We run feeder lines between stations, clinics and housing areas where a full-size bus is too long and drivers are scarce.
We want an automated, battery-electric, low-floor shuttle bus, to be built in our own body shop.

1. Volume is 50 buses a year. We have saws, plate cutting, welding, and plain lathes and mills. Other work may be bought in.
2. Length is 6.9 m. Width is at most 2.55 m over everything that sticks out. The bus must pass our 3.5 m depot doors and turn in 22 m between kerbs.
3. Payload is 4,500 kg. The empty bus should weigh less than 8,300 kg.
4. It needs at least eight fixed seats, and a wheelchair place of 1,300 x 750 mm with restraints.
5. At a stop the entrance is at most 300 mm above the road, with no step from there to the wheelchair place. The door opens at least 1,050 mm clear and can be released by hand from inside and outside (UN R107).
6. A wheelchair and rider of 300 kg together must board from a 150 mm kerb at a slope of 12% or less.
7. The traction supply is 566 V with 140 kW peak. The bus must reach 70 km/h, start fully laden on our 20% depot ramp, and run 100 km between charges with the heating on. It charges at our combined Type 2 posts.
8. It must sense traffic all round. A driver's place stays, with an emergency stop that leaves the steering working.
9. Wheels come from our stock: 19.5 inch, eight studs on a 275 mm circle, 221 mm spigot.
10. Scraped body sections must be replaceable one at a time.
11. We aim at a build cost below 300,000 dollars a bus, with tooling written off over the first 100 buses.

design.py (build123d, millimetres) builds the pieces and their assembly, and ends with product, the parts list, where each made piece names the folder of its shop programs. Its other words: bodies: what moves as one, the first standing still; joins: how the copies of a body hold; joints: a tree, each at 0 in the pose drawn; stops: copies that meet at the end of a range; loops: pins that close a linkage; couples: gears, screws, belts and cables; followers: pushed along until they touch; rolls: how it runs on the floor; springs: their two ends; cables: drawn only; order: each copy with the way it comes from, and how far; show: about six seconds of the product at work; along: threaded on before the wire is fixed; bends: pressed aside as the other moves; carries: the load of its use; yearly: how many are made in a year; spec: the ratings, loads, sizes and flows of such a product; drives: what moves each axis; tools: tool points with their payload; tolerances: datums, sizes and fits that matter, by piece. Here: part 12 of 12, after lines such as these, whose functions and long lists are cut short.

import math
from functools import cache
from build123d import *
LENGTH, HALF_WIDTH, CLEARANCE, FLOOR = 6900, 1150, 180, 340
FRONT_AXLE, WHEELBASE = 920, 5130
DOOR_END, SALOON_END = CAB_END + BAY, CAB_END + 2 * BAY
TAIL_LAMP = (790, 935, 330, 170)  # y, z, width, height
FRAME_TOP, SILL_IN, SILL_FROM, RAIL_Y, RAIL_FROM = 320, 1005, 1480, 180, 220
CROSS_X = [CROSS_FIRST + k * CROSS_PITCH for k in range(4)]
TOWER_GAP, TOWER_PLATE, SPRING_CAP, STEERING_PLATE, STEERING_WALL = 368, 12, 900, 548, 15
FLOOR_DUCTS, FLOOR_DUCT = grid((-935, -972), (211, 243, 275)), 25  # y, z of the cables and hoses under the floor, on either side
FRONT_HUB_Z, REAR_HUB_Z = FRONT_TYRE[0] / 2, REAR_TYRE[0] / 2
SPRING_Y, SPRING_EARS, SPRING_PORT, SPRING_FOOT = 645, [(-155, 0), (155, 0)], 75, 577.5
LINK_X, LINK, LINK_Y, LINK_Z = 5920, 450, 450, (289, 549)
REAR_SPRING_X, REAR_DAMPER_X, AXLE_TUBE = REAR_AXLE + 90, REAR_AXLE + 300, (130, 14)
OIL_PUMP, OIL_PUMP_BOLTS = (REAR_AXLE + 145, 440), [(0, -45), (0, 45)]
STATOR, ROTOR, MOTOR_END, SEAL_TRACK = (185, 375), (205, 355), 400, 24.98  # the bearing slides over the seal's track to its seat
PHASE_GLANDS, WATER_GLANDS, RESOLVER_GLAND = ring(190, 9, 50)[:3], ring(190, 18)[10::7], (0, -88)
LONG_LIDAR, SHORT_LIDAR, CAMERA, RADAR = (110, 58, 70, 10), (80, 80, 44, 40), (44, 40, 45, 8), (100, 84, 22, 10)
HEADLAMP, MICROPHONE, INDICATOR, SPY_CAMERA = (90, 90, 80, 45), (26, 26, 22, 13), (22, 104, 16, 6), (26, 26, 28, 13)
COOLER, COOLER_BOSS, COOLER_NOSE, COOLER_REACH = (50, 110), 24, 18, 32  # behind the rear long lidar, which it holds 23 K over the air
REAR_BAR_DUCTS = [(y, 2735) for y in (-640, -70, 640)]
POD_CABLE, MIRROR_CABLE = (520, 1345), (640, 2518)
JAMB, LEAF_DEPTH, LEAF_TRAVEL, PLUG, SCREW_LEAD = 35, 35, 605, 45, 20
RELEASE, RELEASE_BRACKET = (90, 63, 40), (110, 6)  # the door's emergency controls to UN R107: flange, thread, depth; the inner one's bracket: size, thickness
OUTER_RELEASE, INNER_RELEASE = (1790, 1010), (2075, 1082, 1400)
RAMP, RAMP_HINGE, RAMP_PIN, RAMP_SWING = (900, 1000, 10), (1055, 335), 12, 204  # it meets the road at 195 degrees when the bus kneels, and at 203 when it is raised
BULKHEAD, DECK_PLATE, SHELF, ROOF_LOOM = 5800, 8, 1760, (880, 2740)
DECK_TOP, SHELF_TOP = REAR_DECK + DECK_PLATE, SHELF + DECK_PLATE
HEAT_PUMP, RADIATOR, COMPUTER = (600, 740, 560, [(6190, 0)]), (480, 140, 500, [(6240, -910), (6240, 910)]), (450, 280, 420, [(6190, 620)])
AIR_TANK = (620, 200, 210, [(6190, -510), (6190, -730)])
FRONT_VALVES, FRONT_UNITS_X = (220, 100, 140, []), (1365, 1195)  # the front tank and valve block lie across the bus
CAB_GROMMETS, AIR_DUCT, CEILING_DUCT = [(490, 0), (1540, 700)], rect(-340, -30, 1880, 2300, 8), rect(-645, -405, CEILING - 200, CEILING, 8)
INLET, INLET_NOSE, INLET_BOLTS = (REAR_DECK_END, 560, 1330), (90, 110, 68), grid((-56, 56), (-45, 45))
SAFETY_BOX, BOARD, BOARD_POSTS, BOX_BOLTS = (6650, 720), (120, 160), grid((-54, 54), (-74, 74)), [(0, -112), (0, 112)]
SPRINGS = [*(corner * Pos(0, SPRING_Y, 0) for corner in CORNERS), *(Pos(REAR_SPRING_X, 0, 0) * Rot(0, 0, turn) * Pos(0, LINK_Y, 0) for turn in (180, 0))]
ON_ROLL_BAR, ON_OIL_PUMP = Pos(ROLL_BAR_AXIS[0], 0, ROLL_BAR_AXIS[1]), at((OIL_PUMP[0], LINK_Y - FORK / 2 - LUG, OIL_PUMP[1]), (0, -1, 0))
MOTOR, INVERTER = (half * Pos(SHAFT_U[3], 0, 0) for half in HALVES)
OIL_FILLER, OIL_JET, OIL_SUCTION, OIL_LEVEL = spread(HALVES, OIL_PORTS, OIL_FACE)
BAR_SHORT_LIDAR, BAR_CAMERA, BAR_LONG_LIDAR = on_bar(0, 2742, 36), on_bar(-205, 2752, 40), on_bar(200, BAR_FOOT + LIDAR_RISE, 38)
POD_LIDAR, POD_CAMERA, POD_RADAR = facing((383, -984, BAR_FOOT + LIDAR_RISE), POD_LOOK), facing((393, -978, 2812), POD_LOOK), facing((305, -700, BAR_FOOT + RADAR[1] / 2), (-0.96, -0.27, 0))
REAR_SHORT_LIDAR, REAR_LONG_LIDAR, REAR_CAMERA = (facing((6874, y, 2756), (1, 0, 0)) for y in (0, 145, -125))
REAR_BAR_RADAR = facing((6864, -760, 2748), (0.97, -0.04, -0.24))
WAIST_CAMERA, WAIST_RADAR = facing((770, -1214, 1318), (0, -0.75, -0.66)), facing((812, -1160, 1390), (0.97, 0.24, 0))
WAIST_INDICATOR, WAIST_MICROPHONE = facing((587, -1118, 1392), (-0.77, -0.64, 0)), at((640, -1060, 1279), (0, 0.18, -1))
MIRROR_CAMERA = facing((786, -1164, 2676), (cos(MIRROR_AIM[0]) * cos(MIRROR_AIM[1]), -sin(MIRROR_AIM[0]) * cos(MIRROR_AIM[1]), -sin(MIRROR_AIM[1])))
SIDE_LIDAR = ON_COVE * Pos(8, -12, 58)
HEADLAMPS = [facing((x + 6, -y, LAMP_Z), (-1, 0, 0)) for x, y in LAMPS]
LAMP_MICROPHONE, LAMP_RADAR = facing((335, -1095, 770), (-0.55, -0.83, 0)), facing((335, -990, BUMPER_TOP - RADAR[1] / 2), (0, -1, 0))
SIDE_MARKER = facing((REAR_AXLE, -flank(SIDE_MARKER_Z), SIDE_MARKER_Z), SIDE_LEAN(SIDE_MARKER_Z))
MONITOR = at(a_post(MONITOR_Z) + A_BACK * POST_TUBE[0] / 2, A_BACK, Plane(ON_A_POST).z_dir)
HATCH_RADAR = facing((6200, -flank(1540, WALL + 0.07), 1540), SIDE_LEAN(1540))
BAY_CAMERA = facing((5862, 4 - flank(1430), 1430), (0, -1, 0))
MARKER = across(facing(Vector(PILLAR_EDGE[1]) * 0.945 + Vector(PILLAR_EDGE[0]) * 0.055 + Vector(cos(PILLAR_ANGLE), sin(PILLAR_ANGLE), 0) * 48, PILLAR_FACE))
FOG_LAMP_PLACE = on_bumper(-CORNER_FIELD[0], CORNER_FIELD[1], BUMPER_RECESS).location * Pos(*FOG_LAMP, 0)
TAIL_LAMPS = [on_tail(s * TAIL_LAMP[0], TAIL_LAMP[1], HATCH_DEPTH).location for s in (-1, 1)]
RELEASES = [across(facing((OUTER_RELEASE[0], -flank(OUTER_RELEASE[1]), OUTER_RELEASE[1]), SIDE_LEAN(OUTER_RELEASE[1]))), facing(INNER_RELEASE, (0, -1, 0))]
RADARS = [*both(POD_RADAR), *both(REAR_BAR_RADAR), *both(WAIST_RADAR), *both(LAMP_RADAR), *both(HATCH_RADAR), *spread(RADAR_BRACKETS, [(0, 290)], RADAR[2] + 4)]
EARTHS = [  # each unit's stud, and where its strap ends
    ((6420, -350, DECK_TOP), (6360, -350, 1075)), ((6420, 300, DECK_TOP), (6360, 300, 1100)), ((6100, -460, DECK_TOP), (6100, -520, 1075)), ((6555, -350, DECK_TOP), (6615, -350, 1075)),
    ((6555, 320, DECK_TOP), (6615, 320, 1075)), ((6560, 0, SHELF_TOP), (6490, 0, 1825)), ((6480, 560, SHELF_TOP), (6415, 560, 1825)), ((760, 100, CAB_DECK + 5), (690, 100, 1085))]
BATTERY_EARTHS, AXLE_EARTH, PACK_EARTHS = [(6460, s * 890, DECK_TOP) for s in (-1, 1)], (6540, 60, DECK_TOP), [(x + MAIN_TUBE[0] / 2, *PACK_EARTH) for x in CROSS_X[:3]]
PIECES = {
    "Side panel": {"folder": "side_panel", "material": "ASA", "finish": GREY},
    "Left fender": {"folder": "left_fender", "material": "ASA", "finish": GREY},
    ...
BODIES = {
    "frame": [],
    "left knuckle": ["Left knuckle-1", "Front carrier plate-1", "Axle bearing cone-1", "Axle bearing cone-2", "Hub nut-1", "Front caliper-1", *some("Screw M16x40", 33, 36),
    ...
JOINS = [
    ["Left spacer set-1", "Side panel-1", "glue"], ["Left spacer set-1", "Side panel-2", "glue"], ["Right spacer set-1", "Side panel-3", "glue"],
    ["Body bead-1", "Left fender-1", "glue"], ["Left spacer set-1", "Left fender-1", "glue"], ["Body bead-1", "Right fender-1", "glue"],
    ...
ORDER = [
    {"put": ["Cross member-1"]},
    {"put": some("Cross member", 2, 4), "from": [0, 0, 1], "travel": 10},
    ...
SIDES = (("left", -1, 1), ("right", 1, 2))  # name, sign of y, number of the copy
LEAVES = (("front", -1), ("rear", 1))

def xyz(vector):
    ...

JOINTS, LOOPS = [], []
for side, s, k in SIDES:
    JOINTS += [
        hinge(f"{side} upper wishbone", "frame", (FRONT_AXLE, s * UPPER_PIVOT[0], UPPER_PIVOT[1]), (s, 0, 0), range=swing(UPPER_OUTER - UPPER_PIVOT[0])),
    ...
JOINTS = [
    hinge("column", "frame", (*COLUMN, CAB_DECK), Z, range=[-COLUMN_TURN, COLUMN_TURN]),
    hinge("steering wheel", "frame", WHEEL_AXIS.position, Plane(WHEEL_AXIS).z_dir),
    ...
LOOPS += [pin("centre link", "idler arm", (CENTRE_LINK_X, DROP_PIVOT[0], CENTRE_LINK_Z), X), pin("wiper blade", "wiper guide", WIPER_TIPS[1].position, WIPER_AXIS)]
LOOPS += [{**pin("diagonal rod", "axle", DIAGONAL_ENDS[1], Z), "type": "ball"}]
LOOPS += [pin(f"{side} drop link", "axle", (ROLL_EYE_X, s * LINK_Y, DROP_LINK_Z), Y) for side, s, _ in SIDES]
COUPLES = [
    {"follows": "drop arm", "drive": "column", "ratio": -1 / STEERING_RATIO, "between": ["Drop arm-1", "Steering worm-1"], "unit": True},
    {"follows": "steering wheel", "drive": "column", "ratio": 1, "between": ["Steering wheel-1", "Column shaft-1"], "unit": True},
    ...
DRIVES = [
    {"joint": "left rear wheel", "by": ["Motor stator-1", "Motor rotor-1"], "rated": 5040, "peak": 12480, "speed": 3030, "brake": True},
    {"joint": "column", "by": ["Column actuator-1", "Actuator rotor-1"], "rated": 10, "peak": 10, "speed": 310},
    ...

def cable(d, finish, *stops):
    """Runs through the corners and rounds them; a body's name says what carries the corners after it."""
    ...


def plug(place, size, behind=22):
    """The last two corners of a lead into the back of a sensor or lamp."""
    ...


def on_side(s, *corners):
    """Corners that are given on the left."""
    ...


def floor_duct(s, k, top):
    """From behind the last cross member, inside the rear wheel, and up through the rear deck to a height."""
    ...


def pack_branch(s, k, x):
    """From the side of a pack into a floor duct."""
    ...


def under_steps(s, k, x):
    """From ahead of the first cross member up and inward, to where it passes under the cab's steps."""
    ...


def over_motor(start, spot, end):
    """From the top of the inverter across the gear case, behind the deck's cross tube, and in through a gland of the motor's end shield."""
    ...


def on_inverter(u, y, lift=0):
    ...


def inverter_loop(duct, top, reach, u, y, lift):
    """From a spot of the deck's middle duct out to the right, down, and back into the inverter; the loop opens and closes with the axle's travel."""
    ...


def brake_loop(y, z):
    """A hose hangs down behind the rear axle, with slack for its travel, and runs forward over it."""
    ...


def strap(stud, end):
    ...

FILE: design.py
# Rails
#   566 V, 400 A: three packs -> distribution box -> inverter (300 A) -> motor; fused at 32 A to converter, compressor, steering pump and heat pump; from the charger, and at 250 A from the inlet, by one cable for each pole
#   24 V, 200 A: converter -> two battery sets -> computer cabinet, whose fused outlets feed the looms (60 A to the cab, 20 A each roof loom, 5 A the stop board); it returns through the frame, which a 70 mm2 lead joins to the converter
#   each 566 V unit has an earth strap to a stud of its own; the orange cables to the packs and the small units hold both poles and are drawn as one
# Drivers and inputs
#   traction motor and resolver: inverter, by three phase cables and the resolver lead; inverter, packs and rear valves: CAN gateway in the cabinet
#   column actuator (2 x 20 A), wiper motor (8 A), pedals, front valves, lamps, waist pods, bumper and corner radars: the console, by the floor loom
#   door motor (10 A) with its brake and switch, lidars, cameras, monitors, saloon lights and roof radars: the cabinet, by the two roof looms; fans: the cabinet
#   stop button: both channels run through the console and the floor loom to the stop board, whose two relays in series feed the traction contactor, the inverter's torque enable and the spring brakes' release valve;
#   steering pump and compressor stay on, and an open door takes the torque enable away
# Air, 10 bar: compressor -> dryer -> three tanks; rear valves -> rear chambers and springs; front tank and suspension line -> front valves -> front chambers and springs
#   each front brake hose arches over to a steel elbow on its chamber, with slack for full lock at full droop
#   the wheel speed and height leads are tied along the hoses, and are not drawn
# Coolant: left radiator -> charger -> motor -> inverter -> converter -> left radiator; heat pump <-> right radiator; its chiller <-> the three packs. Oil, 150 bar: steering pump <-> steering gear
# Gear oil: sump -> oil pump (24 V, 3 A, from the inverter's auxiliary outlet) -> jet; the rear lidar's fan hangs on the rear bar's loom
ORANGE, RED, LOOM, EARTH = "#e8650a rubber", "#b01818 rubber", "#181818 rubber", "#8fb020 plastic"
HOSE, COOLANT, OIL = "#1c3f8f plastic", "#2f4a3a rubber", "#303030 rubber"
BOARD_PLUGS = [(SAFETY_BOX[0] - 52, SAFETY_BOX[1] + y, SHELF_TOP + 16) for y in range(-60, 61, 30)]
VALVES_TOP, COMPUTER_TOP = FRAME_TOP + DECK_PLATE + FRONT_VALVES[2], SHELF_TOP + COMPUTER[2] - 18
CABLES = [
    # 566 V
    *(cable(20, ORANGE, *pack_branch(-1, k, CROSS_X[k] + 700), *floor_duct(-1, k, 1160 - 30 * k), (5874, -200, 1160 - 30 * k), (5960, -200, 1160 - 30 * k)) for k in range(3)),
    *(cable(20, ORANGE, (6360, -130 - 30 * k, 1120 + 40 * k), (6434 + 24 * k, 18, 1120 + 40 * k), *inverter_loop((6434 + 24 * k, 18), 930, 300, -160 + 50 * k, 175, 120 - 10 * k)) for k in range(2)),
    *(cable(16, ORANGE, *over_motor(on_inverter(60 - 30 * k, 225), spot, STATOR[1])) for k, spot in enumerate(PHASE_GLANDS)),
    cable(12, ORANGE, (6360, -300, 1080), (6615, -300, 1080)),
    cable(12, ORANGE, (6360, -240, 1100), (6580, -240, 1100), (6540, 230, 1100), (6615, 230, 1100)),
    cable(12, ORANGE, (6050, -80, 1170), (6050, 110, 1170)),
    cable(16, ORANGE, (6200, -380, 1120), (6200, -520, 1120)),
    cable(12, ORANGE, (6300, -300, 1188), (6300, -300, 1350), (6630, -412, 1600), (6630, -412, 1825), (6560, -300, 1825), (6490, -300, 1825)),
    *(cable(20, ORANGE, (6700, INLET[1] + 15 - 30 * k, 1305), (6560 + 30 * k, INLET[1] + 15 - 30 * k, 1305), (6520 + 30 * k, -110 - 30 * k, 1330), (6230, -200 - 30 * k, 1330), (6230, -200 - 30 * k, 1190)) for k in range(2)),
    cable(16, ORANGE, (6700, INLET[1], 1360), (6560, INLET[1], 1360), (6500, -540, 1370), (6460, -545, 1280), (6370, -545, 1280)),
    # 24 V and earth
    cable(14, RED, (6685, -380, 1080), (6685, -480, 1080), (6560, -730, 1400), (6330, -730, 1400), (6330, -730, 1270)),
    cable(14, RED, (6330, -730, 1270), (6290, -730, 1520), (6290, 730, 1520), (6330, 730, 1270)),
    cable(14, RED, (6330, 730, 1270), (6330, 730, 1400), (6630, 445, 1550), (6630, 445, 1950), (6520, 560, 1950), (6415, 560, 1950)),
    *(cable(14, LOOM, (6330, y, 1270), (6330, y, 1350), (x, y, 1350), (x, y, z + 22)) for x, y, z in BATTERY_EARTHS),
    cable(14, LOOM, (6720, -380, 1080), (6720, -640, 1080), (6540, -890, 1080), Vector(BATTERY_EARTHS[0]) + (10, 0, 10)),
    *(strap(*ends) for ends in EARTHS),
    *(cable(6, EARTH, (x + 22, y, z), (x + 55, y, z)) for x, y, z in PACK_EARTHS),
    cable(6, EARTH, Vector(AXLE_EARTH) + (0, 0, 22), (*AXLE_EARTH[:2], 1090), (6472, -12, 1090), *inverter_loop((6472, -12), 890, 290, -75, 205, 80)),
    *(cable(d, finish, (5965, 540 + 30 * k, 2080 + 40 * k), (5861, 444 - 28 * k, 2080 + 40 * k), (5861, 444 - 28 * k, 1680 - 40 * k), *floor_duct(1, 3 + k, 1560 - 40 * k)[::-1],
            (1500 + 25 * k, 972, FLOOR_DUCTS[3 + k][1]), (1500 + 25 * k, 972, 520), (1540, 690 + 20 * k, 700), (1540, 690 + 20 * k, 1110), (800, 200 + 30 * k, 1110), (690, 200 + 30 * k, 1110))
      for k, (d, finish) in enumerate(((16, RED), (12, LOOM)))),
    # Signals
    cable(6, LOOM, "axle", on_inverter(35, 170), (6643, 170, 805), (6710, -470, 805), (6710, -470, 600), *((MOTOR * Pos(*RESOLVER_GLAND, w)).position for w in (470, 388)), (MOTOR * Pos(0, -77, 372)).position, (MOTOR * Pos(0, -65, 370)).position),
    cable(8, LOOM, *pack_branch(-1, 5, CROSS_X[0] + 300), *floor_duct(-1, 5, 1240), (5990, -330, 1240), (5990, -330, 1190)),
    *(cable(8, LOOM, *pack_branch(-1, 5, x + 300)) for x in CROSS_X[1:3]),
    *(cable(6, LOOM, (6415, BOARD_PLUGS[k][1], 1830), (6500, *BOARD_PLUGS[k][1:]), BOARD_PLUGS[k]) for k in (0, 1)),
    *(cable(6, LOOM, BOARD_PLUGS[k], (6545, *BOARD_PLUGS[k][1:]), (6545, BOARD_PLUGS[k][1], 1840 + 10 * k), (6605, 444 - 8 * k, 1840 + 10 * k), (6605, 444 - 8 * k, 1600), *end) for k, end in (
        (2, [(6330, -120, 1260), (6330, -120, 1188)]), (3, [(6450, -30, 1420), *inverter_loop((6450, -30), 905, 280, -135, 205, 110)]), (4, [(6220, 580, 1360), (6220, 580, 1148)]))),
    *(cable(8, LOOM, (6190 + 60 * k, 620, COMPUTER_TOP), (6190 + 60 * k, 620, 2420), (6450, s * 910, 2420), (6450, s * 910, 2266)) for _, s, k in SIDES),
    cable(10, LOOM, (450, -105, 1056), (395, -105, 1056), (385, -490, 1056), (420, -490, 1056)),
    cable(6, LOOM, (560, -130, 1055), (560, -150, 1055)),
    cable(6, LOOM, (450, -70, 1042), (372, -70, 1042), (372, -740, 1042), (480, -820, 1042), (760, -820, 1060), (830, -820, 1060)),
    cable(6, LOOM, (502, 0, 1030), (502, 0, 560), (1180, 0, 560), (1180, 0, VALVES_TOP)),
    cable(8, LOOM, (490, 0, 1030), (490, 0, 880), (300, 60, 880), (300, 60, 1100), (250, 60, 1100)),
    cable(4, LOOM, (478, 0, 1030), (478, 0, 900), *plug(RADARS[10], RADAR, 60)),
    cable(4, LOOM, (6415, 500, 1800), (6640, 420, 1800), (6640, 420, 1400), (6770, 420, 1200), *plug(RADARS[11], RADAR, 40)),
    cable(8, LOOM, (4000, *ROOF_LOOM), (3980, 845, 2425), "door carriage", (3920, 845, 2380), (3860, 845, 2425)),
    cable(6, LOOM, (800, 690, 2740), (760, 300, 2740), (720, 0, 2740), (400, 0, 2740)),
    *(cable(4, LOOM, (400, 0, 2740), *plug(*sensor_)) for sensor_ in ((BAR_SHORT_LIDAR, SHORT_LIDAR), (BAR_LONG_LIDAR, LONG_LIDAR), (BAR_CAMERA, CAMERA))),
    cable(6, LOOM, (6290, 660, COMPUTER_TOP), (6290, 660, 2600), (6600, *REAR_BAR_DUCTS[1]), (6805, *REAR_BAR_DUCTS[1])),
    *(cable(3, LOOM, (6805, *REAR_BAR_DUCTS[1]), plug(*sensor_, 10)[0] - Vector(0, 0, 34), *plug(*sensor_, 10)) for sensor_ in ((REAR_SHORT_LIDAR, SHORT_LIDAR), (REAR_LONG_LIDAR, LONG_LIDAR), (REAR_CAMERA, CAMERA))),
    cable(4, LOOM, (6600, *REAR_BAR_DUCTS[1]), (6615, 145, 2738), (REAR_LONG_LIDAR * Pos(0, -18, -LONG_LIDAR[2] - COOLER_REACH - COOLER[1])).position),
    cable(6, LOOM, "axle", (INVERTER * Pos(-200, 0, 215)).position, (6340, 215, 520), (OIL_PUMP[0], 240, OIL_PUMP[1]), (ON_OIL_PUMP * Pos(0, 0, 100)).position),
    # The door's emergency release
    *(cable(6, LOOM, *start, (2100 - 12 * k, 990, 1500), (2100 - 12 * k, 990 - 12 * k, 2522), (3930, 990 - 12 * k, 2522), (3930, 900, 2435 - 16 * k), "door carriage", (3890, 885, 2433 - 16 * k), (DOOR_END + 175, 885, 2433 - 16 * k))
      for k, start in enumerate(([(RELEASES[0] * Pos(0, 0, -RELEASE[2])).position, (OUTER_RELEASE[0], 990, 1000), (2100, 990, 1100)],
                                 [(RELEASES[1] * Pos(0, RELEASE[1] / 2, -30)).position, (INNER_RELEASE[0], INNER_RELEASE[1] + 30, 1490)]))),
    # Air
    cable(12, HOSE, (6260, 340, 1200), (6260, 440, 1200), (6260, 460, 1100), (6260, 520, 1100)),
    *(cable(12, HOSE, (6150, 550 + 50 * k, 1150), (6150, 550 + 50 * k, 1620 + 40 * k), (6598, 16 * k - 436, 1620 + 40 * k), (6598, 16 * k - 436, 1878 + 50 * k), (6590, y, 1878 + 50 * k), (6500, y, 1878)) for k, (_, y) in enumerate(AIR_TANK[3])),
    cable(12, HOSE, (5980, 547, 1090), *floor_duct(1, 2, 1090)[::-1], *under_steps(1, 2, 1505), (1505, 150, 400), (1457, 150, 400)),
    cable(12, HOSE, (5980, 547, 1130), *floor_duct(1, 5, 1130)[::-1], *under_steps(1, 5, 1525), (1520, 30, 420), (1440, 30, 557), (1225, 30, 557), (1225, 30, VALVES_TOP)),
    cable(12, HOSE, (1265, -60, 438), (1245, -60, 438)),
    # Coolant and oil
    cable(12, OIL, "axle", *((OIL_SUCTION * Pos(0, 0, h)).position for h in (32, 110)), (OIL_PUMP[0] + 60, 300, 300), (OIL_PUMP[0] + 70, 372, OIL_PUMP[1] - 10), (ON_OIL_PUMP * Pos(30, 0, 26)).position),

    cable(12, OIL, "axle", (ON_OIL_PUMP * Pos(-21, 21, 26)).position, (OIL_PUMP[0] - 50, 350, 540), (OIL_PUMP[0], 200, 735), (OIL_PUMP[0], -215, 735), *((OIL_JET * Pos(0, 0, h)).position for h in (90, 32))),
    cable(16, COOLANT, (6480, -920, 1850), (6640, -920, 1850), (6640, -438, 1850), (6640, -438, 1500), (6520, -560, 1200), (6370, -560, 1200)),
    cable(16, COOLANT, (6370, -628, 1130), (6464, -628, 1130), (6464, -612, 1040), (6464, -612, 900), (6510, -570, 800), (6700, -570, 760), "axle", (6700, -570, 600),
          *((MOTOR * Pos(*WATER_GLANDS[0], w)).position for w in (560, STATOR[1]))),
    cable(16, COOLANT, "axle", (INVERTER * Pos(90, 0, 200)).position, (6780, 200, 690), (6770, 200, 825), *over_motor((0, 0, 0), WATER_GLANDS[1], STATOR[1])[3:]),
    cable(16, COOLANT, (6615, -150, 1070), (6480, -150, 1070), (6424, -14, 1070), (6424, -14, 930), (6270, 60, 890), "axle", (6280, 230, 790), on_inverter(-175, 230, 100), on_inverter(-175, 230)),
    cable(16, COOLANT, (6755, -230, 1070), (6795, -230, 1070), (6795, -230, 1300), (6620, -452, 1690), (6620, -452, 2100), (6620, -920, 2100), (6480, -920, 2100)),
    *(cable(20, COOLANT, (x, 250, 2328), (x, 250, 2480), (x, 920, 2480), (x, 920, 2268)) for x in (6360, 6400)),
    *(cable(20, COOLANT, *pack_branch(1, k, CROSS_X[0] + 300), *floor_duct(1, k, 1560 - 50 * k), (5889, 444 - 28 * k, 1690 - 50 * k), (5889, 444 - 28 * k, 1980 - 70 * k), (5950, 370, 1980 - 70 * k)) for k in range(2)),
    *(cable(16, COOLANT, *pack_branch(1, k, x + 300)) for x in CROSS_X[1:3] for k in range(2)),
    *(cable(16, OIL, (6660 + 50 * k, 230, 1240), (6660 + 50 * k, 230, 1455 + 25 * k), *floor_duct(-1, 3 + k, 1455 + 25 * k)[::-1], *under_steps(-1, 3 + k, 1505 + 22 * k), (1505 + 22 * k, -100 + 30 * k, 395),
            (1505 + 22 * k, -100 + 30 * k, 250), (445 + 45 * k, -100 + 30 * k, 250), (445 + 45 * k, -100 + 30 * k, 430), (445 + 45 * k, -370, 470), (445 + 45 * k, -370, 567)) for k in range(2)),
]
for side, s, k in SIDES:
    # The looms' splices, where leads branch off
    rear_roof_end, saloon_roof, door_roof, cab_roof_end = *((x, -ROOF_LOOM[0], ROOF_LOOM[1]) for x in (5950, 4000, 3450)), (800, -690, ROOF_LOOM[1])
    pod, waist, nose_end, lamp, tail_end = (395, -730, 2700), (680, -1110, 1400), (425, -700, 930), (318, -870, 800), (6620, -900, 1500)
    CABLES += [cable(d, finish, *on_side(s, *corners)) for d, finish, corners in (
        (16, LOOM, [(6200 - 30 * k, -s * 720, COMPUTER_TOP), (6200 - 30 * k, -s * 720, 2540), (6200 - 30 * k, -ROOF_LOOM[0] + 60, 2640), (6050, *door_roof[1:]), rear_roof_end]),
        *((16, LOOM, run) for run in ([rear_roof_end, saloon_roof], [saloon_roof, door_roof], [door_roof, (1900, *door_roof[1:]), cab_roof_end], [cab_roof_end, (400, -690, 2740), pod])),
        *((4, LOOM, [pod, (420, -860, 2730), *plug(*sensor_, 14)]) for sensor_ in ((POD_LIDAR, LONG_LIDAR), (POD_CAMERA, CAMERA))),
        (4, LOOM, [pod, *plug(POD_RADAR, RADAR)]),
        (4, LOOM, [door_roof, (SIDE_LIDAR * Pos(0, 0, -75)).position, (SIDE_LIDAR * Pos(6, 0, -58)).position, *plug(SIDE_LIDAR, SHORT_LIDAR, 10)]),
        (4, LOOM, [cab_roof_end, (680, -780, 2520), (MIRROR_CABLE[0], -905, MIRROR_CABLE[1]), (MIRROR_CABLE[0] - 20, -985, 2526), (660, -1080, 2612), (680, -1130, 2680), *plug(MIRROR_CAMERA, CAMERA, 14)]),
        (4, LOOM, [cab_roof_end, (640, -760, 2520), (MONITOR * Pos(90, 0, 72)).position + Vector(28, 5, 260), (MONITOR * Pos(90, 0, 72)).position + Vector(24, 4, 158)]),
        (3, LOOM, [tail_end, (6400, -1000, 1480), (6100, -1040, 1300), *plug(SIDE_MARKER, (0, 0, 0), 60)]),
        (3, LOOM, [saloon_roof, (saloon_roof[0], CEILING_DUCT[0][0], ROOF_LOOM[1])]),
        (3, LOOM, [cab_roof_end, (680, -740, 2520), *plug(MARKER, (0, 0, 0), 40)]),
        (8, LOOM, [(450, -60, 1150), (385, -60, 1150), (385, -760, 1150), (480, -780, POD_CABLE[1]), (POD_CABLE[0], -860, POD_CABLE[1]), (POD_CABLE[0], -985, POD_CABLE[1]), waist]),
        *((3, LOOM, [waist, *plug(*sensor_, 12)]) for sensor_ in ((WAIST_CAMERA, SPY_CAMERA), (WAIST_RADAR, RADAR), (WAIST_INDICATOR, INDICATOR), (WAIST_MICROPHONE, MICROPHONE))),
        (8, LOOM, [(490, -12, 1030), (490, -12, 930), (425, -200, 930), nose_end]),
        (8, LOOM, [nose_end, (425, -870, 930), (420, -870, 800), lamp]),
        *((4, LOOM, [lamp, *plug(place, HEADLAMP, 14)]) for place in HEADLAMPS),
        (3, LOOM, [lamp, *plug(LAMP_MICROPHONE, MICROPHONE, 12)]),
        (4, LOOM, [nose_end, (420, -900, 690), *plug(LAMP_RADAR, RADAR, 30)]),
        (4, LOOM, [nose_end, (350, -700, 640), *plug(FOG_LAMP_PLACE, (0, 0, 0), 60)]),
        (8, LOOM, [(6415, -s * 610, 1870 + 12 * k), (6700, -s * 610, 1870 + 12 * k), (6770, -s * 610, 1870 + 12 * k), (6770, -700, 1600), tail_end]),
        (4, LOOM, [tail_end, (6825, -TAIL_LAMP[0] - 45, 1100), *plug(TAIL_LAMPS[0], (0, 0, 0), 45)]),
        (4, LOOM, [tail_end, (6400, -1000, 1540), *plug(HATCH_RADAR, RADAR, 40)]),
        (4, LOOM, [tail_end, (5910, -1040, 1430), *plug(BAY_CAMERA, SPY_CAMERA, 50)]),
        (4, LOOM, [rear_roof_end, (6600, *REAR_BAR_DUCTS[0]), (6815, *REAR_BAR_DUCTS[0]), *plug(REAR_BAR_RADAR, RADAR, 14)]),
        (10, HOSE, [(1215, -85, VALVES_TOP), (1215, -85, 590), (1270, -330, 690), (1290, -500, 660), (1300, -640, 500), f"{side} knuckle", (1200, -730, FRONT_HUB_Z), (1085, -730, FRONT_HUB_Z), (1085, -795, FRONT_HUB_Z)]),
        (8, HOSE, [(1170, -85, VALVES_TOP), (1170, -85, 560), (1170, -300, 620), (1170, -300, 985), (1170, -SPRING_Y - SPRING_PORT, 985), *((FRONT_AXLE, -SPRING_Y - SPRING_PORT, z) for z in (985, SPRING_CAP))]),
        *((d, HOSE, [(6280, -s * (600 - 20 * k - 8 * n), 1060 + 25 * n), (6340 + 20 * n, -s * (600 - 20 * k - 8 * n), 1060 + 25 * n), (6395, -s * (600 - 20 * k - 8 * n), 1420 - 20 * n - 70 * (s > 0)),
                     (x, y, 1420 - 20 * n - 70 * (s > 0)), (x, y, 960), *end]) for n, (d, x, y, end) in enumerate((
            (10, 6430, -612, [*brake_loop(-588, 560), (5860, -565, 560), (5860, -565, 504)]),
            (10, 6446, -580, [*brake_loop(-564, 585), (5860, -535, 585), (5860, -535, 504)]),
            (8, 6424, -590, [(6330, -LINK_Y - SPRING_PORT, 960), *((REAR_SPRING_X, -LINK_Y - SPRING_PORT, z) for z in (960, SPRING_CAP))])))),
    )]

product = {
    "name": "Automated low-floor electric shuttle bus, 6.9 m",
    "yearly": 50,
    "pieces": PIECES,
    "bodies": BODIES,
    "joins": JOINS,
    "joints": JOINTS,
    "loops": LOOPS,
    "couples": COUPLES,
    "drives": DRIVES,
    "followers": [{"joint": "door carriage", "between": ["Front hanger-1", "Outer door track-1"], "toward": 1},
                  *({"joint": f"{end} guide", "between": [f"{end.title()} door guide-1", f"Wear strip-{k}"], "toward": -s} for k, (end, s) in enumerate(LEAVES, 1))],
    "stops": [{"joint": "ramp", "at": 0, "between": ["Ramp-1", "Ramp tray-1"]}, {"joint": "ramp", "at": RAMP_SWING, "between": ["Ramp-1", "Rocker-1"]}],
    "bends": [["Wiper rubber-1", "Windscreen-1"]],
    "springs": [{"copy": f"Spring bellows-{k + 1}", "from": ["frame", xyz((place * Pos(0, 0, SPRING_CAP - 6)).position)], "to": [body, xyz((place * Pos(0, 0, SPRING_FOOT + 110)).position)]}
                for k, (place, body) in enumerate(zip(SPRINGS, ("left upper wishbone", "right upper wishbone", "axle", "axle")))],
    "rolls": {"along": [-1, 0, 0], "driven_by": "left rear wheel",
              "wheels": [["left front wheel", "Front tyre-1"], ["right front wheel", "Front tyre-2"], ["left rear wheel", "Rear tyre-2"], ["right rear wheel", "Rear tyre-4"]]},
    "tools": [{"on": "Middle floor-1", "at": [3600, 0, FLOOR], "payload_kg": 4500}],
    "carries": [{"on": ["Front floor-1", "Middle floor-1", "Rear floor-1"], "newtons": 44000}],
    "cables": CABLES,
    "order": ORDER,
    # Each knuckle is bolted to its carrier plate and steering arm in a jig, and the dowels' holes are drilled and reamed through both; the three are numbered and stay a set
    "tolerances": {"together": [[knuckle, mate] for knuckle in ("Left knuckle", "Right knuckle") for mate in ("Front carrier plate", "Steering arm")]},
    "show": [
        {"move": {"left rear wheel": 240, "wiper arm": 81, "column": 500}, "seconds": 1.2},
        {"move": {"left rear wheel": 400, "wiper arm": 0, "column": 0}, "seconds": 1.2},
        {"move": {"left upper wishbone": 10, "right upper wishbone": 10, "left lower link": 8}, "seconds": 0.8},
        {"move": {"front leaf": LEAF_TRAVEL}, "seconds": 1.5},
        {"move": {"ramp": 195}, "seconds": 1.5},
    ],
    "spec": {"size": [LENGTH, None, 3100], "grams": 7500000, "volts": 566, "watts": 140000, "mates": [["Hub-1", "PCD 275"]]},
}
